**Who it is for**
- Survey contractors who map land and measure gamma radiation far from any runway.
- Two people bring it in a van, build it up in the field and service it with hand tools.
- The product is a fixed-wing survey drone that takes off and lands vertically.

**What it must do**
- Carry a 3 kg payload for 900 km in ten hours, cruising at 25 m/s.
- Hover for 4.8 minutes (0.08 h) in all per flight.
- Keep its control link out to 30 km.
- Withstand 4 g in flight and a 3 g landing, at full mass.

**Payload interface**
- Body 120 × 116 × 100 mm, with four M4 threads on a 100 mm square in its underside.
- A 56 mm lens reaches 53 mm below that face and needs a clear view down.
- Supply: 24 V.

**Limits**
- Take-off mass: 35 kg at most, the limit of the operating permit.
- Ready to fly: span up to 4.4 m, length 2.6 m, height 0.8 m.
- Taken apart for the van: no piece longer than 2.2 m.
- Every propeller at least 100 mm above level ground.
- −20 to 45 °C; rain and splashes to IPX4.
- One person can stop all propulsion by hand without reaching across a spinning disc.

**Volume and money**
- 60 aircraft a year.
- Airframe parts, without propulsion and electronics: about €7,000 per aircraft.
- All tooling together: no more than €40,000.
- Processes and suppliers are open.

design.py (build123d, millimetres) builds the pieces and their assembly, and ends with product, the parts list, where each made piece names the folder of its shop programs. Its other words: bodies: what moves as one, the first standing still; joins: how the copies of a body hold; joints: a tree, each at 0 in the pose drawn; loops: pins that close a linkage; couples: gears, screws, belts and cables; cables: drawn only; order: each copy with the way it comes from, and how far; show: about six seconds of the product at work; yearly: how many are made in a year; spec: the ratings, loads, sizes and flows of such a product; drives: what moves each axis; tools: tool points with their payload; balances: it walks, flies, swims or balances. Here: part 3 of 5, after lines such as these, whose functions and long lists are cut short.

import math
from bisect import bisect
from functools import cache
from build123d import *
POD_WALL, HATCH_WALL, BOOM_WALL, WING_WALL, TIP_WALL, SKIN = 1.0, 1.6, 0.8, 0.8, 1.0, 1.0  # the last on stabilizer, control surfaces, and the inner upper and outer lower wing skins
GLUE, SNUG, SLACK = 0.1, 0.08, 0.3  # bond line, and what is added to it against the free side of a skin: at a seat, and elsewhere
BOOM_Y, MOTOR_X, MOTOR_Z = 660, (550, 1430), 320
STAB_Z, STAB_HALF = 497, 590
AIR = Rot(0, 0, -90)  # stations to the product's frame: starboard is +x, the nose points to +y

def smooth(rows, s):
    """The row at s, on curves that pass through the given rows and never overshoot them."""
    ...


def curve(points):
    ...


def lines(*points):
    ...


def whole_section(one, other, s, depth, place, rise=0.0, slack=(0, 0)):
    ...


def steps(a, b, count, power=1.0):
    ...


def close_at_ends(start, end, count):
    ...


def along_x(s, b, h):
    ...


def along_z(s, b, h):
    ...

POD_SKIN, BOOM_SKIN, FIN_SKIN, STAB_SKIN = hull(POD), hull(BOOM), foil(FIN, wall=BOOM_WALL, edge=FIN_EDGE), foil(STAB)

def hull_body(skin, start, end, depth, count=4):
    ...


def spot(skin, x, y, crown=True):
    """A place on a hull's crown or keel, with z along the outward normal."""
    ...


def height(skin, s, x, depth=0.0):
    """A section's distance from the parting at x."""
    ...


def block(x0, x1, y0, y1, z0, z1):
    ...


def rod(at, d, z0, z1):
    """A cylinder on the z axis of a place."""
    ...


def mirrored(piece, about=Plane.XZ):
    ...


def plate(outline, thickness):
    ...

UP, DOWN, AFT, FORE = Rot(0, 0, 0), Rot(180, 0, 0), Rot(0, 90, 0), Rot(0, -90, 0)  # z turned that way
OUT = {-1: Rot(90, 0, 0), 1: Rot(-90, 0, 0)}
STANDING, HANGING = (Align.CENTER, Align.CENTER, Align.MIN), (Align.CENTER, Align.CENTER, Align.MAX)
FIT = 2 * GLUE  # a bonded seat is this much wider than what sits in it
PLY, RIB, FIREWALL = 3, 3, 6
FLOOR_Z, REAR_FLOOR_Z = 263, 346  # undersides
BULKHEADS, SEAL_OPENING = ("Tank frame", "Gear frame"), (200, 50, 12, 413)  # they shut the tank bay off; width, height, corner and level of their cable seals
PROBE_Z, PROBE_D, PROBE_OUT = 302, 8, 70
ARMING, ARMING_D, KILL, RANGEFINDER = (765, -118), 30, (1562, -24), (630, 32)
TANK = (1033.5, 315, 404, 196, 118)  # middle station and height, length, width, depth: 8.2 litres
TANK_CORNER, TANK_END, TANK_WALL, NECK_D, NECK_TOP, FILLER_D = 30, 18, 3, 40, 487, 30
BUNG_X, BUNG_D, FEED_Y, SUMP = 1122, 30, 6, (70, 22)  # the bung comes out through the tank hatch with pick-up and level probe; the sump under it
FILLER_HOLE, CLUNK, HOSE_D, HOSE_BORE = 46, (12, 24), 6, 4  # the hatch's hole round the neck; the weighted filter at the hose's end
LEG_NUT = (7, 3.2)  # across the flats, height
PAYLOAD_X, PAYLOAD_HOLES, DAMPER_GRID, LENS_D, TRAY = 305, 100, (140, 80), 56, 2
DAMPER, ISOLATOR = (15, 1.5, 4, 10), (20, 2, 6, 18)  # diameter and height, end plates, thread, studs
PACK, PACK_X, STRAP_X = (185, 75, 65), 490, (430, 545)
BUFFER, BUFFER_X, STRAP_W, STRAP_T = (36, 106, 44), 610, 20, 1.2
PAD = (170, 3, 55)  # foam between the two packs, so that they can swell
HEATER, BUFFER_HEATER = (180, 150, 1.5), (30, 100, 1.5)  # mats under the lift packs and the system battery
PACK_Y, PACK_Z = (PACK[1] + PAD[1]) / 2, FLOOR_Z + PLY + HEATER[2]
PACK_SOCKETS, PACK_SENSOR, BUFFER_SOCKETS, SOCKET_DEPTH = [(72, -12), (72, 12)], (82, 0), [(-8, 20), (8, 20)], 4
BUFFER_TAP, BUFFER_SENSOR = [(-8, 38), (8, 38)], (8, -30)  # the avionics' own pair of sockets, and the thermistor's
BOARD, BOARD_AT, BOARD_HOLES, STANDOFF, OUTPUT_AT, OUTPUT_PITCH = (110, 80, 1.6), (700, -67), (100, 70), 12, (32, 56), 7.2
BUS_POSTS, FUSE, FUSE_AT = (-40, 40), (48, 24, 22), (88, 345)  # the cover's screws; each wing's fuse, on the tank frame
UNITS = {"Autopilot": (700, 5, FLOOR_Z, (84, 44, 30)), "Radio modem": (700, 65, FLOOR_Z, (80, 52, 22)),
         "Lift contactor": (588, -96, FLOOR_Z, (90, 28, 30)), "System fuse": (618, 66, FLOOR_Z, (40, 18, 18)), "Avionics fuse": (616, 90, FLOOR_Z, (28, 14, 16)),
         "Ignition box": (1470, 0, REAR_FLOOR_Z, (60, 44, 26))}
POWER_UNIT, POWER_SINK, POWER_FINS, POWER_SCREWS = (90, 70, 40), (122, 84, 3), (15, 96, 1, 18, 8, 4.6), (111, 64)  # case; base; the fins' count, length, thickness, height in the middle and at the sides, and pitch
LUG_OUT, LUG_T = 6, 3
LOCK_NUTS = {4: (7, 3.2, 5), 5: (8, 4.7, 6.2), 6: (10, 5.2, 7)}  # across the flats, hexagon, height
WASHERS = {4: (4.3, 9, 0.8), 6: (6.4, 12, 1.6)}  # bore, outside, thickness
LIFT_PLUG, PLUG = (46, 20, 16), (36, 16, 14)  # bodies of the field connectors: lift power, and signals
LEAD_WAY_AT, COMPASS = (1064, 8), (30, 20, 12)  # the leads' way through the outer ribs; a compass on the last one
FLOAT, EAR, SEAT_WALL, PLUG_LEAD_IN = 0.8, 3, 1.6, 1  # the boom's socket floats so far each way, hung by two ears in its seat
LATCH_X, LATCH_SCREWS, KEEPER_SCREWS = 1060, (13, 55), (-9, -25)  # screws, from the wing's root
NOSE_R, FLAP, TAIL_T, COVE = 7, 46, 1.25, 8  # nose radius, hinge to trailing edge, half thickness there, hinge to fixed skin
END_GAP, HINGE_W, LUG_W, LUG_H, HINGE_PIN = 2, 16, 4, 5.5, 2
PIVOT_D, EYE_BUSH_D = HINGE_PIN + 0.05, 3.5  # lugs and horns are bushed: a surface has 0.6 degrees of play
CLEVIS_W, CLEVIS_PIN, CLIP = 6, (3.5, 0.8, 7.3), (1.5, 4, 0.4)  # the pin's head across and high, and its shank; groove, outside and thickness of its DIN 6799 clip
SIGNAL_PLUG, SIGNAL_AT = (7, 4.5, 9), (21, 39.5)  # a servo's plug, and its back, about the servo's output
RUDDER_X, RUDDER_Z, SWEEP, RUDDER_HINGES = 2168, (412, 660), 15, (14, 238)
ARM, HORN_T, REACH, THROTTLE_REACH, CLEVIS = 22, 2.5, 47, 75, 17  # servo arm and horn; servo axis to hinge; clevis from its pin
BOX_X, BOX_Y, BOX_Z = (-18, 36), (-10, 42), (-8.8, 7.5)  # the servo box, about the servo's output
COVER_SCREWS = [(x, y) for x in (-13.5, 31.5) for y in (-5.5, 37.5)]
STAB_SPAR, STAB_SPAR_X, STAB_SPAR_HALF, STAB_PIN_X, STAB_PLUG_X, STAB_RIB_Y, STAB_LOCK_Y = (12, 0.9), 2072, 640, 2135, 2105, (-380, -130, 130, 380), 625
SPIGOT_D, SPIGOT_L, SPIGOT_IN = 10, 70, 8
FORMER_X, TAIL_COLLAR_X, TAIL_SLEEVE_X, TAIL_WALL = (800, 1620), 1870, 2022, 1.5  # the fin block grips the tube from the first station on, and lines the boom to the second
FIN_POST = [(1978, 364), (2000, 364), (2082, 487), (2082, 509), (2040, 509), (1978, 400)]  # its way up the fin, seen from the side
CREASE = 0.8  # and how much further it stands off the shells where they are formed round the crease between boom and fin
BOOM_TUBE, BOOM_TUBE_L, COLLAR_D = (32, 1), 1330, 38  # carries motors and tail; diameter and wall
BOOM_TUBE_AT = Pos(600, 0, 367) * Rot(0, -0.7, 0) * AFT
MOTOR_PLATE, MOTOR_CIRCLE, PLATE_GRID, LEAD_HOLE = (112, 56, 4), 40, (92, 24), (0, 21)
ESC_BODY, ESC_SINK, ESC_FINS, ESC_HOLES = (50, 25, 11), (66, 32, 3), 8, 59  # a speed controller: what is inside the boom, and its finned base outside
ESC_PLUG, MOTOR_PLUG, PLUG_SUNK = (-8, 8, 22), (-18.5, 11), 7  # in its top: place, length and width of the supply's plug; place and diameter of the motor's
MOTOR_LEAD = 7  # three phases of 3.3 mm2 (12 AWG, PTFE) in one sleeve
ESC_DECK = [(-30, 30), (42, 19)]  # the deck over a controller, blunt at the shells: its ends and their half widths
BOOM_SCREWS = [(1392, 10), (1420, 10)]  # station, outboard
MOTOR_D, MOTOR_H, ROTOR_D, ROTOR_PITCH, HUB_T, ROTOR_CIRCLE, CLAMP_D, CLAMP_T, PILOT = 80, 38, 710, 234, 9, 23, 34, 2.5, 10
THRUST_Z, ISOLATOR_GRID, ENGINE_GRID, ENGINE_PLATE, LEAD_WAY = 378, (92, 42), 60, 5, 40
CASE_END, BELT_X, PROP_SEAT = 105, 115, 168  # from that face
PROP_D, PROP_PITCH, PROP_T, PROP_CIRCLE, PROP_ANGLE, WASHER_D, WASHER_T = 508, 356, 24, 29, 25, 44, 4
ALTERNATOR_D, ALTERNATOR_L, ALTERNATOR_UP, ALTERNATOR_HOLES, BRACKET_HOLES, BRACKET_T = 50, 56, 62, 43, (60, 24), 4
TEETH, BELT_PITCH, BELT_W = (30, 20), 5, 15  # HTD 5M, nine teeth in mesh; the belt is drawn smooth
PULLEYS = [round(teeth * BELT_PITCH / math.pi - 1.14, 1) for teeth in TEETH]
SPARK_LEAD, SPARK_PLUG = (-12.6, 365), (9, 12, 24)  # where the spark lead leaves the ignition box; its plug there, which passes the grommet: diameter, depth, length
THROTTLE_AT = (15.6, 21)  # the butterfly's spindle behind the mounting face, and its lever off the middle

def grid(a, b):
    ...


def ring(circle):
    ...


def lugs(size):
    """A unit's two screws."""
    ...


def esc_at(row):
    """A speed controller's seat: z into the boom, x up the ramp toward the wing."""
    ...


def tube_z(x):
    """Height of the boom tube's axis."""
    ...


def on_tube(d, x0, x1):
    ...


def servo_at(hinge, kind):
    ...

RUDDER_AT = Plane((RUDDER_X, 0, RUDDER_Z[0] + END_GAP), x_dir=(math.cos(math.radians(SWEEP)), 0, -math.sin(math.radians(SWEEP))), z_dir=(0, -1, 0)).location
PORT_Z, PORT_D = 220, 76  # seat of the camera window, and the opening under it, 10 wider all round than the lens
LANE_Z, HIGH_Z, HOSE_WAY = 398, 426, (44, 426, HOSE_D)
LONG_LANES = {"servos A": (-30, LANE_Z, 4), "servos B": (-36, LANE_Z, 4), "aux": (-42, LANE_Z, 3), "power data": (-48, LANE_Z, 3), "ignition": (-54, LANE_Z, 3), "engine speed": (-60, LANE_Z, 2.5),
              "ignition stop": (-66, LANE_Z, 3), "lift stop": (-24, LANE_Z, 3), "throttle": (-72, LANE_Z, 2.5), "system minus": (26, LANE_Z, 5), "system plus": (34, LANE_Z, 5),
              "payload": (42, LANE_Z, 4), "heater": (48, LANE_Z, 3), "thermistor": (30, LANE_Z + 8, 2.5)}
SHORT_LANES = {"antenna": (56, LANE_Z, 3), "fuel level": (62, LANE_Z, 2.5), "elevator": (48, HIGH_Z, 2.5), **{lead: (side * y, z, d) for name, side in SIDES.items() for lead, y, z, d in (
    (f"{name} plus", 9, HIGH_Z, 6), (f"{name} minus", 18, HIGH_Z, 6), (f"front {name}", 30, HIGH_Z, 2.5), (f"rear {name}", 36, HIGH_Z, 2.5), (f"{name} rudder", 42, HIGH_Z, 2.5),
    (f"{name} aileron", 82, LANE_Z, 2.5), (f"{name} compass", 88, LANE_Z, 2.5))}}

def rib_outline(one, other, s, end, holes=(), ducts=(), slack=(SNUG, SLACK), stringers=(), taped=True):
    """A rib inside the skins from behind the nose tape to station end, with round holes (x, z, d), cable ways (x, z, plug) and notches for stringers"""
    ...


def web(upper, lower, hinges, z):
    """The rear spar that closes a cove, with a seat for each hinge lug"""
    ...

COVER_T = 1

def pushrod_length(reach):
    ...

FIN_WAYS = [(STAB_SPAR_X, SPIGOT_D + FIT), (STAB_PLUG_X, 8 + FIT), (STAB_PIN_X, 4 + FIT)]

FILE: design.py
def motor_frame(row):
    """Closes a nacelle from below, takes the motor plate and the speed controller, and grips the boom tube; the rear one has a hoop up to the crown"""
    x, inset, deck, seat = MOTOR_X[row], BOOM_WALL + GLUE, MOTOR_Z + MOTOR_PLATE[2], esc_at(row)
    x0, x1 = (x - 46, x - 2) if row else (BOOM_TUBE_AT.position.X, x + 86)
    with BuildPart() as frame:
        with BuildSketch(Plane(seat).offset(6)):
            Polygon(*((u, -v) for u, v in ESC_DECK), *ESC_DECK[::-1], align=None)
        extrude(amount=-20)
        add([block(x - 72, x + 72, -60, 60, MOTOR_Z, MOTOR_Z + 14), *(rod(seat * Pos(k * ESC_HOLES / 2, 0, 0), 8, 0, 10) for k in (-1, 1))])
        add([block(x0, x1, -60, 60, MOTOR_Z, 420)] if row else [block(x0, x1, k * 17.5 - 1.5, k * 17.5 + 1.5, MOTOR_Z + 12, tube_z(x0)) for k in (-1, 1)])
        if row:
            add(hull_body(BOOM_SKIN, x - 48, x, inset + 2, 4) & block(x - 50, x + 2, -60, 60, MOTOR_Z + 14, 401), mode=Mode.SUBTRACT)
            add([block(x0, x1, -60, 60, tube_z(x) - 2, tube_z(x) + 1), block(x0, x1, -2, 2, tube_z(x), 405)])
        add(on_tube(COLLAR_D, x0, x1))
        add(hull_body(BOOM_SKIN, x - 74 - 66 * row, x + 140 - 66 * row, inset, 20), mode=Mode.INTERSECT)
        add([on_tube(BOOM_TUBE[0] + FIT, x - 150, x + 150), seat * block(-48, ESC_SINK[0] / 2 + 3, -60, 60, -30, 0), block(x - 80, x + 80, -60, 60, 280, MOTOR_Z)], mode=Mode.SUBTRACT)
        with BuildSketch(Plane(seat)):
            RectangleRounded(ESC_BODY[0] + 0.6, ESC_BODY[1] + 0.6, 2)
        extrude(amount=ESC_BODY[2] + 1, mode=Mode.SUBTRACT)
        add([rod(seat * Pos(k * ESC_HOLES / 2, 0, 0), 2.3, 0, 11) for k in (-1, 1)], mode=Mode.SUBTRACT)
        if row:
            add([rod(spot(BOOM_SKIN, sx, k * sy), 2.3, -16, 0) for sx, sy in BOOM_SCREWS for k in (-1, 1)], mode=Mode.SUBTRACT)
        with BuildSketch(Plane((x, 0, deck))):
            SlotOverall(MOTOR_PLATE[0] + 0.6, MOTOR_PLATE[1] + 0.6)
        extrude(amount=-8, mode=Mode.SUBTRACT)
        with BuildSketch(Plane((x, 0, deck))):
            RectangleRounded(78, 52, 14)
        extrude(amount=10, mode=Mode.SUBTRACT)
        add([rod(Pos(x + dx, dy, deck), d, 0, deep) for dx, dy in grid(*PLATE_GRID) for d, deep in ((5, 6), (4.4, 10))], mode=Mode.SUBTRACT)
    return frame.part


def make_front_motor_frame():
    return motor_frame(0)


def make_rear_motor_frame():
    return motor_frame(1)


def make_motor_plate():
    with BuildSketch() as outline:
        SlotOverall(*MOTOR_PLATE[:2])
        Circle(8, mode=Mode.SUBTRACT)
        with Locations(*ring(MOTOR_CIRCLE), *grid(*PLATE_GRID)):  # motor face: four M4 on a 40 circle
            Circle(2.25, mode=Mode.SUBTRACT)
        with Locations(LEAD_HOLE):
            SlotCenterPoint((0, 6), (0, 12), 8, mode=Mode.SUBTRACT)  # open, so that the motor's lead goes in with its plug on
    return plate(outline.sketch, MOTOR_PLATE[2])

@cache
def make_fin_block_right():
    """Carries the tail to the boom tube: a collar, a sleeve that laps the shells' seam, a hollow post up the fin, and a head for the stabilizer's spigot, pin and plug.
    At -20 C the shells pull on the tube, and the collar's bond holds them"""
    def seen_from_side(corners, inset=0):
        with BuildSketch(Plane.XZ.offset(30)) as side:
            Polygon(*corners, align=None)
            if inset:
                offset(amount=-inset, kind=Kind.INTERSECTION)
        return Solid.extrude(side.sketch.face(), (0, 60, 0))
    inset, low, high, tube_end = BOOM_WALL + GLUE + SNUG, FIN_POST[0][1], STAB_Z + 12, BOOM_TUBE_AT.position.X + BOOM_TUBE_L
    eased = lambda skin, stations, place, depth, start, end: Solid.make_loft([whole_section(skin, skin, s, depth + CREASE * min(max((s - start) / (end - start), 0), 1), place) for s in stations])
    fin, core = (eased(FIN_SKIN, steps(low - 4, high + 4, 14), along_z, depth, 445, 405) for depth in (inset, inset + TAIL_WALL))
    sleeve, lining = (eased(BOOM_SKIN, close_at_ends(TAIL_COLLAR_X - past, TAIL_SLEEVE_X + past, 10), along_x, depth, tube_end, tube_end + 45) for depth, past in ((inset, 0), (inset + TAIL_WALL, 3)))
    post = fin & seen_from_side([*FIN_POST[:3], (2146, FIN_POST[2][1]), (2146, high), *FIN_POST[4:]])
    bore = (core & seen_from_side(FIN_POST, TAIL_WALL) & block(1900, 2100, -20, 20, 383, high)) - block(STAB_SPAR_X - SPIGOT_D, 2100, -20, 20, STAB_Z - SPIGOT_D, high)
    room = lining - on_tube(BOOM_TUBE[0] + FIT + 2 * TAIL_WALL, 1800, tube_end + 2)
    with BuildPart() as fill:
        add([sleeve, post])
        add([room - block(1800, tube_end + 2, -30, 30, 371, 395), on_tube(BOOM_TUBE[0] + FIT, 1800, tube_end + 0.5), on_tube(BOOM_TUBE[0] - 4, 1900, tube_end + 4)], mode=Mode.SUBTRACT)
        add(bore, mode=Mode.SUBTRACT)
        add([rod(Pos(x, 0, STAB_Z) * OUT[-1], d, -(SPIGOT_IN if d > 9 else 2), 20) for x, d in FIN_WAYS], mode=Mode.SUBTRACT)
        add(block(2086, 2126, -1, 7, 400, 600), mode=Mode.SUBTRACT)
    return fill.part


def make_fin_block_left():
    return mirrored(make_fin_block_right())


def make_lower_fin_rib():
    return plate(rib_outline(FIN_SKIN, FIN_SKIN, RUDDER_Z[0], 2200, [(2060, 0, 14), (STAB_PLUG_X, 0, 14)], slack=(0, 0), taped=False) & Face.make_rect(400, 60, Plane((2235, 0, 0))), RIB)


def make_upper_fin_rib():
    return plate(rib_outline(FIN_SKIN, FIN_SKIN, RUDDER_Z[1] + RIB, 2264, [(2170, 0, 9)], slack=(0, 0), taped=False), RIB)


def make_rudder_spar():
    edge = lambda y: (RUDDER_AT * Pos(-COVE, y, 0)).position
    upper = [(y, height(FIN_SKIN, edge(y).Z, edge(y).X, BOOM_WALL + GLUE)) for y in steps(-3.5, 248.5, 6)]
    return web(upper, [(y, -h) for y, h in upper], RUDDER_HINGES, 0)


# ---------------------------------------------------------------- bought parts
BUTTON_HEADS = {3: (5.7, 1.65, 2), 4: (7.6, 2.2, 2.5), 5: (9.5, 2.75, 3), 6: (10.5, 3.3, 4)}  # diameter, height, key
CAP_HEADS = {3: (5.5, 3, 2.5), 4: (7, 4, 3), 5: (8.5, 5, 4), 6: (10, 6, 5)}
PAN_HEADS = {2.2: (4.2, 1.83, 1.2), 2.9: (5.5, 2.41, 1.6)}


def turned(*profile):
    """A body of revolution about z from its points (radius, z)."""
    with BuildPart() as body:
        with BuildSketch(Plane.XZ):
            Polygon(*profile, align=None)
        revolve(axis=Axis.Z)
    return body.part


def screw(d, length, heads):
    across, high, key = heads[d]
    r, tip = across / 2, (0.8 * d, 0.1 * d) if heads is PAN_HEADS else (0.12 * d, 0.38 * d)
    crown = [(r, 0.9 * high), (0.9 * r, high)] if heads is CAP_HEADS else [(r, 0.5 * high), (0.65 * r, high)] if heads is PAN_HEADS else [(r, 0.15 * high), (0.9 * r, 0.4 * high), (0.45 * r, high)]
    with BuildPart() as part:
        add(turned((0, -length), (tip[1], -length), (d / 2, tip[0] - length), (d / 2, 0), (r, 0), *crown, (0, high)))
        with BuildSketch(Plane.XY.offset(high)):
            RegularPolygon(key / 2, 6, major_radius=False)
        extrude(amount=-0.55 * high, mode=Mode.SUBTRACT)
    return part.part


def hexagon(flats, high, bore):
    with BuildPart() as part:
        with BuildSketch():
            RegularPolygon(flats / 2, 6, major_radius=False)
            Circle(bore / 2, mode=Mode.SUBTRACT)
        extrude(amount=high)
    return part.part


def dowel(d, length):
    c = 0.12 * d
    return turned((0, 0), (d / 2 - c / 2, 0), (d / 2, c), (d / 2, length - c), (d / 2 - c / 2, length), (0, length))


def rounded_box(size, corner, z=0):
    with BuildPart() as part:
        with Locations((0, 0, z)):
            Box(*size, align=STANDING)
        fillet(part.edges(), corner)
    return part.part


def lock_nut(d):
    flats, high, top = LOCK_NUTS[d]
    with BuildPart() as nut:
        add(hexagon(flats, high, d))
        add(turned((d / 2, high), (0.47 * flats, high), (0.4 * flats, top), (d / 2, top)))
    return nut.part


def nut_plate(d):
    with BuildPart() as nut:
        with BuildSketch():
            SlotOverall(6 * d, 3 * d)
        extrude(amount=1)
        Cylinder(d, d + 1.5, align=STANDING)
        Hole(d / 2)
    return nut.part


def washer(d):
    bore, outside, thickness = WASHERS[d]
    return turned((bore / 2, 0), (outside / 2, 0), (outside / 2, thickness), (bore / 2, thickness))


def make_jam_nut():
    return hexagon(5.5, 2.4, 3)


def make_insert():
    return turned((2, -6), (2.5, -6), (2.5, 0), (2, 0))


def make_lift_motor_base():
    with BuildPart() as base:
        add(turned((12, 0), (32, 0), (32, 6), (15, 6), (15, 27), (12, 27), (12, 21), (10, 21), (10, 7), (12, 7)))
        add([rod(at, 4, 0, 6) for at in ring(MOTOR_CIRCLE)], mode=Mode.SUBTRACT)
        with PolarLocations(28, 8, 22.5):
            Cylinder(2.5, 14, mode=Mode.SUBTRACT)
    return base.part


def make_lift_motor_stator():
    with BuildPart() as stator:
        add(turned((15, 10), (20, 10), (22, 7), (33, 7), (35.5, 9), (35.5, 26), (33, 28), (22, 28), (20, 25), (15, 25)))
        with PolarLocations(30, 24):
            Box(14, 1.2, 60, mode=Mode.SUBTRACT)
    return stator.part


def make_lift_motor_bearing():
    return turned((6.03, 0), (7.5, 0), (7.5, 0.4), (10.5, 0.4), (10.5, 0), (12, 0), (12, 6), (10.5, 6), (10.5, 5.6), (7.5, 5.6), (7.5, 6), (6.03, 6))


def make_lift_motor_bell():
    with BuildPart() as bell:
        add(turned((0, 0.3), (7.4, 0.3), (7.4, 0.9), (6, 0.9), (6, 27.1), (7.4, 27.1), (7.4, 29.5), (36, 29.5), (36, 3), (MOTOR_D / 2, 3), (MOTOR_D / 2, 30), (37, 33), (19, 34),
                   (17, MOTOR_H), (PILOT / 2, MOTOR_H), (PILOT / 2, MOTOR_H + HUB_T + 1.5), (4.5, MOTOR_H + HUB_T + 2), (0, MOTOR_H + HUB_T + 2)))
        add([rod(at, 3, MOTOR_H - 7, MOTOR_H) for at in ring(ROTOR_CIRCLE)], mode=Mode.SUBTRACT)
        with BuildSketch(Plane.XY.offset(29)):
            with PolarLocations(27.5, 6):
                SlotOverall(20, 11, rotation=90)
        extrude(amount=8, mode=Mode.SUBTRACT)
    return bell.part


ESC_SOCKETS = {name: Pos(x, 0, ESC_BODY[2] + out) for name, x, out in (("Controller plug", ESC_PLUG[0], 6), ("Motor plug", MOTOR_PLUG[0], MOTOR_LEAD))}


def make_controller_plug():
    return keyed_plug(*ESC_PLUG[1:], PLUG_SUNK + 6)


def make_motor_plug():
    with BuildPart() as plug:
        Cylinder(MOTOR_PLUG[1] / 2, PLUG_SUNK + MOTOR_LEAD, align=HANGING)
        split(bisect_by=Plane.YZ.offset(MOTOR_PLUG[1] / 2 - 1), keep=Keep.BOTTOM)  # its key
    return plug.part


def make_speed_controller():
    plugs = [ESC_SOCKETS["Controller plug"] * make_controller_plug(), ESC_SOCKETS["Motor plug"] * make_motor_plug()]
    with BuildPart() as case:
        with BuildSketch():
            RectangleRounded(*ESC_BODY[:2], 2)
        extrude(amount=ESC_BODY[2])
        with BuildSketch():
            RectangleRounded(*ESC_SINK[:2], 3)
        extrude(amount=-ESC_SINK[2])
        with GridLocations(4, 0, 13, 1):
            Box(1.2, ESC_SINK[1], ESC_SINK[2] + ESC_FINS, align=HANGING)
        with GridLocations(ESC_HOLES, 0, 2, 1):
            Cylinder(1.6, 20, mode=Mode.SUBTRACT)
        add(plugs, mode=Mode.SUBTRACT)
    return case.part


def propeller(diameter, pitch, hub, thick, circle, hole, hand, rows):
    """Two blades that push toward +z and turn with the right hand (1) or the left; rows: radius, chord, thickness."""
    def section(r, chord, t):
        angle = math.atan2(pitch, 2 * math.pi * r) * min(1, (r / (0.13 * diameter)) ** 3)
        def side(sign):
            for k in range(9):
                u = (k / 8) ** 2
                a, b = chord * (0.45 - u), sign * (5 * t * (0.2969 * u ** 0.5 - 0.126 * u - 0.3516 * u ** 2 + 0.2843 * u ** 3 - 0.1036 * u ** 4) + 0.3 * u) + 0.1 * chord * u * (1 - u)
                yield r, hand * (a * math.cos(angle) - b * math.sin(angle)), thick / 2 - 1 + a * math.sin(angle) + b * math.cos(angle)
        top, bottom = list(side(1)), list(side(-1))
        return Wire([curve(top), *lines(top[-1], bottom[-1]), curve(bottom[::-1])])
    blade = Solid.make_loft([section(*smooth(rows, r)) for r in steps(rows[0][0], diameter / 2, 18)])
    with BuildPart() as part:
        Cylinder(hub / 2, thick, align=STANDING)
        with PolarLocations(0, 2):
            add(blade)
        add([rod(UP, PILOT + 0.05, -5, 40), *(rod(at, hole, -5, 40) for at in ring(circle))], mode=Mode.SUBTRACT)
    return part.part


ROTOR_BLADE = [(12, 24, 5), (45, 28, 5), (100, 66, 6), (150, 66, 5), (250, 46, 3.5), (330, 27, 2), (ROTOR_D / 2, 12, 1.2)]
PUSHER_BLADE = [(16, 30, 16), (45, 34, 14), (100, 44, 8), (170, 39, 5), (235, 24, 3), (PROP_D / 2, 12, 1.6)]


def make_lift_rotor_ccw():
    return propeller(ROTOR_D, ROTOR_PITCH, 42, HUB_T, ROTOR_CIRCLE, 3.4, 1, ROTOR_BLADE)


def make_lift_rotor_cw():
    return propeller(ROTOR_D, ROTOR_PITCH, 42, HUB_T, ROTOR_CIRCLE, 3.4, -1, ROTOR_BLADE)


def make_pusher_propeller():
    return propeller(PROP_D, PROP_PITCH, 50, PROP_T, PROP_CIRCLE, 5.5, 1, PUSHER_BLADE)


SERVO_SOCKET = Pos(*SIGNAL_AT, 0) * OUT[1]


def keyed_plug(length, width, deep):
    """Its back is at z = 0; two corners are cut off as its key"""
    with BuildPart() as plug:
        Box(length, width, deep, align=HANGING)
        chamfer(plug.edges().filter_by(Axis.Z).group_by(Axis.X)[0], min(length, width) / 4)
    return plug.part


@cache
def make_servo_plug():
    return keyed_plug(*SIGNAL_PLUG)


def make_servo_case():
    plug = SERVO_SOCKET * make_servo_plug()
    with BuildPart() as case:
        add(block(-9, 27, 4.5, 36.5, -7.5, 7.5))
        fillet(case.edges().filter_by(Axis.Y), 1.5)
        add(block(-15, 33, 9, 11.5, -7.5, 7.5))
        add([rod(OUT[1], 6.1, 0, 14.5), *(rod(Pos(x, 0, z) * OUT[1], 2.7, 8, 12) for x in (-12, 30) for z in (-4, 4))], mode=Mode.SUBTRACT)
        add(plug, mode=Mode.SUBTRACT)
    return case.part


def lever(spindle, reach):
    with BuildPart() as part:
        with BuildSketch(Plane.XZ):
            Circle(4.5)
            with Locations((0, ARM / 2)):
                SlotCenterToCenter(ARM, 6, rotation=90)
            with Locations((0, ARM)):
                Circle(PIVOT_D / 2, mode=Mode.SUBTRACT)
        extrude(amount=1.25, both=True)
        add(rod(OUT[1], spindle, 0, reach))
    return part.part


def make_servo_output():
    return lever(6, 14.4)


def make_throttle_lever():
    return lever(4, THROTTLE_AT[1] + 13)


def make_clevis():
    with BuildPart() as fork:
        with BuildSketch(Plane.XZ):
            with Locations((3.5, 0)):
                SlotOverall(13, 5.6)
            Circle(1, mode=Mode.SUBTRACT)
        extrude(amount=CLEVIS_W / 2, both=True)
        add(rod(AFT, 5, 7.5, CLEVIS))
        add([block(-4, 7, -1.4, 1.4, -4, 4), rod(AFT, 3, 9, CLEVIS)], mode=Mode.SUBTRACT)
    return fork.part


BORE_Z = 75  # the cylinder's axis, from the engine's mounting face


def make_crankcase():
    lugs = [Pos(k * BRACKET_HOLES[0] / 2, BRACKET_HOLES[1], 0) for k in (-1, 1)]
    with BuildPart() as case:
        add(turned((7.55, 113), (15, 113), (16, CASE_END), (27, CASE_END), (30, 101), (30, 51), (0, 51), (0, 60), (7.55, 60)))
        with BuildSketch(Plane.XY.offset(45)):
            RectangleRounded(ENGINE_GRID + 11, ENGINE_GRID + 11, 5.5)
        extrude(amount=6)
        add([*(rod(Pos(x, y, 0), 10, 0, 45) for x, y in grid(ENGINE_GRID, ENGINE_GRID)), block(-24, 24, -36, -15, 53, 97), block(-30, 30, 18, 29.5, 96, CASE_END), *(rod(at, 12, 96, CASE_END) for at in lugs)])
        add([*(rod(Pos(x, y, 0), 5, 0, 14) for x, y in grid(ENGINE_GRID, ENGINE_GRID)), *(rod(at, 4, 96, CASE_END) for at in lugs)], mode=Mode.SUBTRACT)
    return case.part


def make_engine_cylinder():
    with BuildPart() as barrel:
        down = Pos(0, 0, BORE_Z) * OUT[-1]
        add([rod(down, 50, 36, 112), rod(down, 16, 112, 138)])
        for k in range(10):
            with BuildSketch(Plane(down * Pos(0, 0, 46 + 7 * k))):
                RectangleRounded(62, 62, 14)
            extrude(amount=2)
        add(block(-34, -20, -82, -58, BORE_Z - 16, BORE_Z + 16))
    return barrel.part


def make_muffler():
    with BuildPart() as can:
        with Locations((-58, -72, 0)):
            add(turned((0, 36), (16, 36), (21, 41), (21, 125), (16, 130), (7, 130), (7, 150), (6, 150), (6, 120), (0, 120)))
        add(block(-42, -34, -82, -58, BORE_Z - 16, BORE_Z + 16))
    return can.part


def make_carburettor():
    with BuildPart() as body:
        add(rounded_box((32, 32, 39), 3, 6))
        add(turned((0, -14), (15, -14), (15, -2), (11, 0), (11, 7), (0, 7)))  # air filter
        add(rod(Pos(0, 0, THROTTLE_AT[0]) * AFT, 4.1, -13.2, 20), mode=Mode.SUBTRACT)
    return body.part


def grooves(teeth, d, z0, z1):
    """The gaps of a toothed pulley."""
    return [rod(Rot(0, 0, 360 * k / teeth) * Pos(d / 2 - 0.5, 0, 0), 3.2, z0, z1) for k in range(teeth)]


def make_crankshaft():
    with BuildPart() as shaft:
        add(turned((0, 60.1), (7.5, 60.1), (7.5, 113.1), (12, 113.1), (12, BELT_X - 1), (PULLEYS[0] / 2, BELT_X - 1), (PULLEYS[0] / 2, BELT_X + BELT_W + 1), (17, BELT_X + BELT_W + 1), (13, 140),
                   (11, PROP_SEAT - 10), (22, PROP_SEAT - 10), (22, PROP_SEAT), (PILOT / 2, PROP_SEAT), (PILOT / 2, PROP_SEAT + PROP_T + 3), (4.4, PROP_SEAT + PROP_T + 3.6), (0, PROP_SEAT + PROP_T + 3.6)))
        add([rod(at, 5, PROP_SEAT - 10, PROP_SEAT) for at in ring(PROP_CIRCLE)], mode=Mode.SUBTRACT)
        add(grooves(TEETH[0], PULLEYS[0], BELT_X - 2, BELT_X + BELT_W + 2), mode=Mode.SUBTRACT)
    return shaft.part


def make_alternator_body():
    with BuildPart() as body:
        add(turned((0, -ALTERNATOR_L), (ALTERNATOR_D / 2 - 3, -ALTERNATOR_L), (ALTERNATOR_D / 2, 3 - ALTERNATOR_L), (ALTERNATOR_D / 2, 0), (4.05, 0), (4.05, -30), (0, -30)))
        with GridLocations(ALTERNATOR_HOLES, 0, 2, 1):
            Cylinder(1.5, 6, align=HANGING, mode=Mode.SUBTRACT)
        with Locations((0, 0, -ALTERNATOR_L / 2)), PolarLocations(ALTERNATOR_D / 2, 12):
            Box(2.4, 2.4, 34, mode=Mode.SUBTRACT)
    return body.part


def make_alternator_rotor():
    a, b, r = BELT_X - CASE_END - 0.5, BELT_X - CASE_END + BELT_W + 0.5, PULLEYS[1] / 2
    with BuildPart() as rotor:
        add(turned((0, -29.9), (4, -29.9), (4, 0.1), (8, 0.1), (8, a - 1), (r + 2, a - 1), (r + 2, a), (r, a), (r, b), (r + 2, b), (r + 2, b + 1), (0, b + 1)))
        add(grooves(TEETH[1], PULLEYS[1], a, b), mode=Mode.SUBTRACT)
    return rotor.part


def make_alternator_belt():
    def loop(extra):
        big, small = PULLEYS[0] / 2 + extra, PULLEYS[1] / 2 + extra
        s = (big - small) / ALTERNATOR_UP
        c = math.sqrt(1 - s * s)
        a, b, p, q = (big * c, big * s, 0), (-big * c, big * s, 0), (small * c, ALTERNATOR_UP + small * s, 0), (-small * c, ALTERNATOR_UP + small * s, 0)
        return Wire([Edge.make_three_point_arc(a, (0, -big, 0), b), *lines(b, q), Edge.make_three_point_arc(q, (0, ALTERNATOR_UP + small, 0), p), *lines(p, a)])
    return plate(Face(loop(2.2), [loop(0.02)]), BELT_W)


def mount_plate(size):
    d, end, thread, stud = size
    return turned((0, -stud), (0.38 * thread, -stud), (thread / 2, 0.12 * thread - stud), (thread / 2, 0), (d / 2 - 0.3, 0), (d / 2 - 0.3, end), (0, end))


def mount_rubber(size):
    d, end = size[:2]
    return turned((0, end), (d / 2, end), (d / 2, d - end), (0, d - end))


def keyed_sockets(size, count):
    """So many pairs of them in a unit's top."""
    x, y, z = size
    return [block(u - x / 12, u + x / 12, v - 2.5, v + 2.5, z - SOCKET_DEPTH, z) for u in ((k - (count - 1) / 2) * x / 4 for k in range(count)) for v in (7 - y / 2, y / 2 - 7)]


def unit_case(size, terminals=0, sockets=3):
    """A unit with two lugs, shrouded terminals of that diameter, and so many pairs of keyed sockets."""
    with BuildPart() as case:
        add(rounded_box(size, 2))
        for x, y in lugs(size):
            with Locations((x, y, 0)):
                with Locations((-math.copysign(2.5, x), 0, 0)):
                    Box(14, 10, LUG_T, align=STANDING)
                Cylinder(1.7, 10, mode=Mode.SUBTRACT)
        if terminals:
            with Locations((0, 0, size[2])), GridLocations(size[0] / 2, 0, 2, 1):
                Cylinder(terminals / 2, 2 * SOCKET_DEPTH, mode=Mode.SUBTRACT)
        if sockets:
            add(keyed_sockets(size, sockets), mode=Mode.SUBTRACT)
    return case.part


def battery(size, sockets):
    with BuildPart() as pack:
        add(rounded_box(size, 3))
        for x, y, d in sockets:
            with Locations((x, y, size[2])):
                Hole(d / 2, SOCKET_DEPTH)
    return pack.part


def strap(width, high):
    with BuildSketch() as loop:
        RectangleRounded(width + 2 * STRAP_T, high + 2 * STRAP_T, STRAP_T)
        Rectangle(width, high, mode=Mode.SUBTRACT)
    return plate(loop.sketch, STRAP_W)


def make_payload():
    with BuildPart() as camera:
        add(rounded_box((120, 116, 100), 3))
        add(turned((0, -48), (22, -48), (22, -53), (LENS_D / 2, -53), (LENS_D / 2, 0), (0, 0)))
        add([rod(Pos(x, y, 0), 4, 0, 8) for x, y in grid(PAYLOAD_HOLES, PAYLOAD_HOLES)], mode=Mode.SUBTRACT)
    return camera.part


def make_airspeed_probe():
    return turned((0, 0), (PROBE_D / 2, 0), (PROBE_D / 2, 45), (2.5, 52), (2.5, PROBE_OUT + 27), (1, PROBE_OUT + 30), (1, PROBE_OUT + 15), (0, PROBE_OUT + 15))


def make_satellite_antenna():
    with BuildPart() as dome:
        Cylinder(31, 14, align=STANDING)
        fillet(dome.edges().group_by(Axis.Z)[-1], 10)
        Cylinder(8, 10, align=HANGING)
    return dome.part


def make_filler_cap():
    with BuildPart() as cap:
        add(turned((0, -10), (FILLER_D / 2 - 1, -10), (FILLER_D / 2, -8), (FILLER_D / 2, 0), (21, 0), (21, -4), (27, -4), (27, 4), (23, 8), (0, 9)))
        with PolarLocations(28.5, 12):
            Cylinder(3, 20, mode=Mode.SUBTRACT)
        add(rod(Pos(0, 0, 9), 2, -3, 1), mode=Mode.SUBTRACT)  # mouth of its breather valve
    return cap.part


def make_filler_grommet():
    """Its lip is drawn into the neck, which it seals on"""
    r, lip = FILLER_HOLE / 2, NECK_D / 2 - 0.5
    return turned((lip, -3.8), (lip + 0.4, -4.2), (r + 2.7, -4.2), (r + 3.5, -3.4), (r + 3.5, -2), (r, -2), (r, 0), (r + 3.5, 0), (r + 3.5, 1.4), (r + 2.7, 2.2), (lip + 0.4, 2.2), (lip, 1.8))


def make_fuel_clunk():
    (d, length), stem = CLUNK, HOSE_BORE / 2
    return turned((0, 0), (d / 2 - 1, 0), (d / 2, 1), (d / 2, length - 8), (stem, length - 8), (stem, length - 4), (stem + 0.4, length - 4), (stem - 0.2, length), (0, length))


UNION = 14  # a hose union with its nut, above and below the bung


def make_tank_fitting():
    with BuildPart() as bung:
        add(turned((0, -10), (BUNG_D / 2 - 1, -10), (BUNG_D / 2, -8), (BUNG_D / 2, 0), (21, 0), (21, 4), (0, 4)))
        add([Pos(0, FEED_Y, z) * hexagon(9, UNION, 3) for z in (4, -10 - UNION)])
        add(rod(Pos(0, -FEED_Y - 1, 0), 8, 10 - TANK[4], 12))  # level probe
        add(rod(Pos(0, FEED_Y, 0), 3, -12, 6), mode=Mode.SUBTRACT)
    return bung.part


def cable_seal(lanes):
    """A rubber entry plate that snaps into a bulkhead; its membrane is pierced by each lead and grips it"""
    width, high, corner, level = SEAL_OPENING
    with BuildPart() as seal:
        for z, thick, grow in ((-1.5, 1.5, 3), (0, PLY, 0), (PLY, 1, 1.5)):
            with BuildSketch(Plane.XY.offset(z)):
                RectangleRounded(width + 2 * grow, high + 2 * grow, corner + grow)
            extrude(amount=thick)
        with BuildSketch():
            RectangleRounded(width - 6, high - 6, corner - 3)
        extrude(amount=PLY + 1, mode=Mode.SUBTRACT)
        add([rod(Pos(y, z - level, 0), d, -2, 1) for y, z, d in lanes], mode=Mode.SUBTRACT)
    return seal.part


def make_front_cable_seal():
    return cable_seal([*LONG_LANES.values(), *SHORT_LANES.values()])


def make_rear_cable_seal():
    return cable_seal([*LONG_LANES.values(), HOSE_WAY])


def make_arming_socket():
    r = ARMING_D / 2
    return turned((0, -30), (r, -30), (r, 0), (r + 3, 0), (r + 3, 2), (r - 3, 2), (r - 3, -16), (0, -16))


def make_arming_plug():
    with BuildPart() as plug:
        add(rounded_box((32, 30, 9), 3, 2))
        add(rod(UP, ARMING_D - 6, -15.5, 3))
    return plug.part


def make_kill_switch():
    return turned((0, -20), (6, -20), (6, 0), (9, 0), (9, 2), (6.5, 2), (6.5, 5), (5, 6), (0, 6))


def make_rangefinder():
    return turned((0, -28), (9, -28), (9, 0), (12, 0), (12, 2), (7, 2), (7, 1), (0, 1))


def make_grommet():
    return turned((5.5, -1.5), (9, -1.5), (9, 0), (7, 0), (7, FIREWALL), (9, FIREWALL), (9, FIREWALL + 1.5), (5.5, FIREWALL + 1.5))


def connector(size, plug):
    """A keyed field connector; its halves meet at z = 0, and find each other by a chamfer on nose and mouth."""
    with BuildPart() as body:
        with BuildSketch(Plane.XY.offset(-size[2] if plug else 0.5)):
            RectangleRounded(*size[:2], 4)
        extrude(amount=size[2])
        with BuildSketch():
            Trapezoid(size[0] - (8 if plug else 7.5), size[1] - (7 if plug else 6.6), 80)
        extrude(amount=6 if plug else 6.5, mode=Mode.ADD if plug else Mode.SUBTRACT)
        ends = body.faces().sort_by(Axis.Z)
        chamfer(ends[-1].edges() if plug else ends[0].inner_wires()[0].edges(), PLUG_LEAD_IN)
    return body.part


def make_tail_plug():
    return turned((0, -14), (4, -14), (4, 0), (2.5, 0), (2.5, 5), (0, 5))


def make_tail_socket():
    return turned((2.6, 0.5), (4, 0.5), (4, 12.5), (0, 12.5), (0, 5.5), (2.6, 5.5))


def make_root_latch():
    with BuildPart() as latch:
        with BuildSketch():
            with Locations((32, 0)):
                SlotOverall(62, 26)
        extrude(amount=4)
        fillet(latch.edges().group_by(Axis.Z)[-1], 1.5)
        with BuildSketch(Plane.XY.offset(1.5)):
            with Locations((32, 0)):
                SlotOverall(54, 19)
        extrude(amount=4, mode=Mode.SUBTRACT)
        add([block(16, 49, -6.5, 6.5, 1, 5.5), *(block(-19.5, 22, k * 6.5 - 1, k * 6.5 + 1, 4.1, 6) for k in (-1, 1)), block(-19.5, -17.5, -7, 7, 1.7, 6)])  # lever and bail
        add([rod(Pos(x, 0, 0), 3.2, -1, 3) for x in LATCH_SCREWS], mode=Mode.SUBTRACT)
    return latch.part


def make_latch_keeper():
    with BuildPart() as keeper:
        with BuildSketch():
            with Locations((-16.5, 0)):
                RectangleRounded(30, 22, 8)
        extrude(amount=1.5)
        add(block(-17.5, -14, -5, 5, 1, 6))
        add([rod(Pos(x, 0, 0), 3.2, -1, 3) for x in KEEPER_SCREWS], mode=Mode.SUBTRACT)
    return keeper.part


BARREL = 9.2  # a ring terminal's barrel, from its eye


def make_ring_terminal():
    with BuildPart() as lug:
        with BuildSketch():
            with Locations((0, 4)):
                SlotOverall(18, 10, rotation=90)
            Circle(2.65, mode=Mode.SUBTRACT)
        extrude(amount=1)
        add(rod(Pos(0, BARREL, 0), 8, 0, 14))
    return lug.part


def make_nut_plate_m4():
    return nut_plate(4)


def make_damper_plate():
    return mount_plate(DAMPER)


def make_damper_rubber():
    return mount_rubber(DAMPER)


def make_standoff():
    return hexagon(5.5, STANDOFF, 3)


def make_cap_screw_m3x8_thread_lock():
    return screw(3, 8, CAP_HEADS)


def make_lock_nut_m5():
    return lock_nut(5)


def make_tapping_screw():
    return screw(2.9, 9.5, PAN_HEADS)


def make_terminal_screw():
    return screw(5, 12, BUTTON_HEADS)


def make_isolator_plate():
    return mount_plate(ISOLATOR)


def make_isolator_rubber():
    return mount_rubber(ISOLATOR)


def make_washer_m6():
    return washer(6)


def make_lock_nut_m6():
    return lock_nut(6)


def make_nut_plate_m3():
    return nut_plate(3)


def make_autopilot():
    return unit_case(UNITS["Autopilot"][3])


def make_unit_screw():
    return screw(3, 12, BUTTON_HEADS)


def make_radio_modem():
    return unit_case(UNITS["Radio modem"][3])


def make_lift_fuse():
    return unit_case(FUSE, 9, 0)


def make_lift_contactor():
    return unit_case(UNITS["Lift contactor"][3], 10, 1)


def make_compass():
    return rounded_box(COMPASS, 1, -COMPASS[2] / 2)


def make_pack_heater():
    return rounded_box(HEATER, 0.5)


def make_system_fuse():
    return unit_case(UNITS["System fuse"][3], 8, 0)


def make_avionics_fuse():
    return unit_case(UNITS["Avionics fuse"][3], 8, 0)


def make_system_battery_heater():
    return rounded_box(BUFFER_HEATER, 0.5)


def make_power_unit():
    count, length, thickness, high, low, pitch = POWER_FINS
    with BuildPart() as case:
        with BuildSketch():
            RectangleRounded(*POWER_UNIT[:2], 2)
        extrude(amount=POWER_UNIT[2])
        with BuildSketch():
            RectangleRounded(*POWER_SINK[:2], 6)
            with Locations(*grid(*POWER_SCREWS)):
                Circle(2.25, mode=Mode.SUBTRACT)
        extrude(amount=-POWER_SINK[2])
        for k in steps(-1, 1, count - 1):
            with Locations((0, k * pitch * (count - 1) / 2)):
                Box(length, thickness, POWER_SINK[2] + high - abs(k) * (high - low), align=HANGING)
        add(keyed_sockets(POWER_UNIT, 3), mode=Mode.SUBTRACT)
    return case.part


IGNITION_AT = Pos(*UNITS["Ignition box"][:2], REAR_FLOOR_Z + PLY)
SPARK_SOCKET = Pos(UNITS["Ignition box"][0] + UNITS["Ignition box"][3][0] / 2, *SPARK_LEAD) * AFT


def make_ignition_box():
    box = unit_case(UNITS["Ignition box"][3])
    with BuildPart() as case:
        add(box)
        add(rod(IGNITION_AT.inverse() * SPARK_SOCKET, SPARK_PLUG[0], -SPARK_PLUG[1], 1), mode=Mode.SUBTRACT)
    return case.part


def make_spark_lead_plug():
    d, deep, length = SPARK_PLUG
    return turned((0, -deep), (d / 2 - 0.6, -deep), (d / 2, 0.6 - deep), (d / 2, length - deep - 5), (3, length - deep), (0, length - deep))


def make_camera_window():
    r = PORT_D / 2 + 3
    return turned((0, 0), (r, 0), (r, 2), (0, 2))


def make_leg_nut():
    return hexagon(*LEG_NUT, 4)


def make_leg_screw_thread_lock():
    return screw(4, 16, CAP_HEADS)


def make_engine_screw_thread_lock():
    return screw(5, 16, CAP_HEADS)


def make_button_screw_m4x10_thread_lock():
    return screw(4, 10, BUTTON_HEADS)


def make_cover_screw():
    return screw(2.2, 6.5, PAN_HEADS)


GROOVE = CLEVIS_W + 0.1  # from under the pin's head


def make_clevis_pin():
    (head, high, length), r, root, end = CLEVIS_PIN, 0.99, CLIP[0] / 2, GROOVE + CLIP[2] + 0.05
    return turned((0, -length), (r - 0.2, -length), (r, 0.2 - length), (r, -end), (root, -end), (root, -GROOVE), (r, -GROOVE), (r, 0), (head / 2, 0), (head / 2, high), (0, high))


def make_clevis_clip():
    with BuildSketch() as outline:
        Circle(CLIP[1] / 2)
        Circle(CLIP[0] / 2, mode=Mode.SUBTRACT)
        Rectangle(CLIP[1], 0.85 * CLIP[0], align=(Align.MIN, Align.CENTER), mode=Mode.SUBTRACT)
    return plate(outline.sketch, CLIP[2])


def make_incidence_pin():
    return dowel(8, 60)


def make_field_socket():
    return connector(PLUG, False)


def make_field_plug():
    return connector(PLUG, True)


def make_lift_socket():
    return connector(LIFT_PLUG, False)


def make_floating_socket():
    body, top = connector(LIFT_PLUG, False), 0.5 + LIFT_PLUG[2]
    with BuildPart() as socket:
        add(body)
        with Locations((0, 0, top)):
            Box(LIFT_PLUG[0] + 2 * EAR, LIFT_PLUG[1], EAR, align=HANGING)
    return socket.part


def make_lift_plug():
    return connector(LIFT_PLUG, True)


def make_box_screw():
    return screw(2.9, 13, PAN_HEADS)


def eye_bush(length):
    return turned((PIVOT_D / 2, -length / 2), (EYE_BUSH_D / 2, -length / 2), (EYE_BUSH_D / 2, length / 2), (PIVOT_D / 2, length / 2))


def make_lug_bush():
    return eye_bush(LUG_W)


def make_horn_bush():
    return eye_bush(HORN_T)


def make_hinge_pin():
    return dowel(2, 16)


def make_wing_screw_thread_lock():
    return screw(4, 16, BUTTON_HEADS)


def make_tail_pin():
    return dowel(4, 28)


def make_button_screw_m4x8_thread_lock():
    return screw(4, 8, BUTTON_HEADS)


def make_stabilizer_screw_thread_lock():
    return screw(3, 12, CAP_HEADS)


def make_boom_bolt_thread_lock():
    return screw(6, 30, CAP_HEADS)


def make_lock_nut_m4():
    return lock_nut(4)


def make_lift_battery():
    return battery(PACK, [*((*at, 10) for at in PACK_SOCKETS), (*PACK_SENSOR, 5)])


def make_battery_pad():
    return rounded_box(PAD, 0.5)


def make_battery_strap():
    return strap(2 * PACK_Y + PACK[1], PACK_Z + PACK[2] - FLOOR_Z)

def make_system_battery():
    return battery(BUFFER, [*((*at, 8) for at in BUFFER_SOCKETS), *((*at, 5) for at in (*BUFFER_TAP, BUFFER_SENSOR))])


def make_system_battery_strap():
    return strap(BUFFER[0], PACK_Z + BUFFER[2] - FLOOR_Z)


def make_sealing_washer():
    return washer(4)


def make_hatch_screw():
    return screw(4, 10, BUTTON_HEADS)


def make_hatch_side_screw():
    return screw(4, 10, BUTTON_HEADS)


def make_rotor_screw_thread_lock():
    return screw(3, 16, CAP_HEADS)


def make_propeller_bolt_thread_lock():
    return screw(5, 35, CAP_HEADS)


# ---------------------------------------------------------------- where each copy sits, what holds it, and the order of assembly
PLACES, BODIES, JOINS, JOINTS, LOOPS, DRIVES, ORDER = {}, {"airframe": []}, [], [], [], [], []
SPAN = {-1: OUT[-1], 1: Rot(0, 0, 180) * OUT[-1]}  # a tube that runs outboard, its cross holes below
ACROSS, ALONG = Plane.YZ.location, Plane.XZ.location  # a flat piece as a frame, and as a rib


def point(at):
    """A place or stations, in the product's frame."""
    return [round(v, 3) for v in (AIR * (at if isinstance(at, Location) else Pos(*at))).position]


def way(at):
    """The z axis of a place, in the product's frame."""
    return [round(v, 5) for v in Plane(AIR * at).z_dir]


def fit(name, at=UP, body="airframe", to=(), by="glue"):
    """One more copy of a piece, joined to others."""
    PLACES.setdefault(name, []).append(at)
    copy = f"{name}-{len(PLACES[name])}"
    BODIES.setdefault(body, []).append(copy)
    JOINS.extend([copy, other, by] for other in to)
    return copy


def put(into, copies, source=None, travel=60, **more):
    """A step: the copies come from where the z axis of source points."""
    copies = [copies] if isinstance(copies, str) else list(copies)
    into.append({"put": copies, **({"from": way(source), "travel": travel} if source is not None else {}), **more})
    return copies[0] if len(copies) == 1 else copies


def group(into, name, made, source=None, travel=60):
    into.append({"group": name, "steps": made})
    put(into, "@" + name, source, travel)


def drive_in(into, name, places, body="airframe", travel=30, **joined):
    """Screws, pins and inserts, each along its own axis."""
    copies = [fit(name, at, body, **joined) for at in places]
    for axis in dict.fromkeys(tuple(way(at)) for at in places):
        into.append({"put": [c for c, at in zip(copies, places) if tuple(way(at)) == axis], "from": list(axis), "travel": travel})
    return copies


def hinge(name, on, moves, at, swing=None):
    JOINTS.append({"name": name, "type": "hinge", "on": on, "moves": moves, "at": point(at), "axis": way(at), **({"range": [-swing, swing]} if swing else {})})


def rubber_mount(into, name, size, at):
    parts = [fit(f"{name} plate", at), fit(f"{name} rubber", at), fit(f"{name} plate", at * Pos(0, 0, size[0]) * DOWN)]
    put(into, parts, at)


def nut_plates(into, d, places, floor):
    """Self-locking nuts bonded under a floor, so that what stands on it comes out from above."""
    drive_in(into, f"Nut plate M{d}", [Pos(*at) * DOWN for at in places], travel=15, to=[floor])


def isolator_nuts(into, places):
    drive_in(into, "Washer M6", places, travel=20)
    drive_in(into, "Lock nut M6", [at * Pos(0, 0, WASHERS[6][2]) for at in places], travel=20)


def servo_drive(into, name, kind, at, hand, seats, swing, turn=0):
    """Box, servo, cover and pushrod: a parallelogram from the servo's arm to the horn at the hinge."""
    seat, arm, link = servo_at(at, kind), f"{name} servo arm", f"{name} pushrod"
    box = put(into, fit("Servo box a" if hand > 0 else "Servo box b", seat, to=seats), seat)
    output = seat * Rot(0, turn, 0)
    case, plugged = seat * (UP if hand > 0 else DOWN), []
    servo = put(plugged, [fit("Servo case", case), fit("Servo output", output * Rot(0, 0, 90 - 90 * hand), arm)])
    drive_in(plugged, "Servo plug", [case * SERVO_SOCKET], travel=15, to=servo[:1], by="press")  # held by its sprung contacts
    group(into, f"plugged {name} servo", plugged, seat)
    lid = seat * Pos(0, 0, BOX_Z[1])
    put(into, fit("Servo cover", lid if hand > 0 else lid * Pos(0, 0, COVER_T) * DOWN), seat)
    drive_in(into, "Cover screw", [lid * Pos(x, hand * y, COVER_T) for x, y in COVER_SCREWS])
    a, b = (output * Pos(0, 0, ARM)).position, (at * Rot(0, turn, 0) * Pos(0, 0, ARM)).position
    along = Plane(a, x_dir=b - a, z_dir=(b - a).cross(Plane(at).y_dir)).location
    ends, made = [along, along * Pos((b - a).length, 0, 0) * Rot(0, 0, 180)], []
    stud = pushrod_length(THROTTLE_REACH + 1 if kind == "throttle" else REACH)
    put(made, fit("Throttle rod" if kind == "throttle" else "Pushrod", along * Pos(((b - a).length + stud) / 2, 0, 0) * AFT, link))
    for end in ends:
        put(made, fit("Jam nut", end * Pos(CLEVIS, 0, 0) * AFT, link), end * FORE, 15)
    for end in ends:
        put(made, fit("Clevis", end, link), end * FORE, 15)
    group(into, link, made, seat, 30)
    for end, facing in zip(ends, (1, -1)):
        head = end * OUT[facing * (-1 if kind == "throttle" else hand)] * Pos(0, 0, CLEVIS_W / 2)
        pin = drive_in(into, "Clevis pin", [head], link, 10)
        put(into, fit("Clevis clip", head * Pos(0, 0, -GROOVE - CLIP[2]), link, pin, "snap"), end * FORE, 6)
    hinge(name, "airframe", name, at * OUT[1], swing)
    hinge(f"{name} servo", "airframe", arm, seat * OUT[1], swing)
    hinge(f"{name} clevis", arm, link, along * OUT[1])
    LOOPS.append({"between": [link, name], "at": point(tuple(b)), "axis": way(at * OUT[1])})
    DRIVES.append({"joint": f"{name} servo", "by": servo, "rated": 2, "peak": 2.4, "speed": 400})


def bushed_lug(into, at, spar, source):
    made = []
    lug = put(made, fit("Hinge lug", at, to=[spar]))
    put(made, fit("Lug bush", at * OUT[1], to=[lug]), at * OUT[1], 10)
    group(into, f"bushed {lug.lower()}", made, source, 20)


def bushed_horn(into, at, body, seat):
    horn = put(into, fit("Horn", at, body, [seat]), at, 20)
    put(into, fit("Horn bush", at * Pos(0, 0, ARM) * OUT[1], body, [horn]), at * OUT[1], 10)


def hinged_surface(into, name, skin, at, level, hinges, link, spar):
    """Two skins round their hinge ribs; the lugs plug into the rear spar. The hinge next to the horn locates the surface."""
    made, fixed = [], min(hinges, key=lambda y: abs(y - link))
    lower = put(made, fit(skin, at * DOWN, name))
    ribs = []
    for k, y in enumerate(hinges):
        unit = []
        ribs.append(put(unit, fit("Hinge rib" if y == fixed else "Floating hinge rib", at * Pos(0, y, 0), name, [lower])))
        bushed_lug(unit, level * Pos(0, y, 0), spar, level * FORE)
        drive_in(unit, "Hinge pin", [at * Pos(0, y - HINGE_W / 2, 0) * OUT[1]], name, 20, to=ribs[-1:])
        group(made, f"{name} hinge {k + 1}", unit, at, 20)
    ribs.append(put(made, fit("Hinge rib", at * Pos(0, link, 0), name, [lower]), at, 20))  # backs the horn
    put(made, fit(skin, at, name, [lower, *ribs]), at, 20)
    bushed_horn(made, at * Pos(0, link, 0) * DOWN, name, lower)
    group(into, name, made, level * AFT, 80)
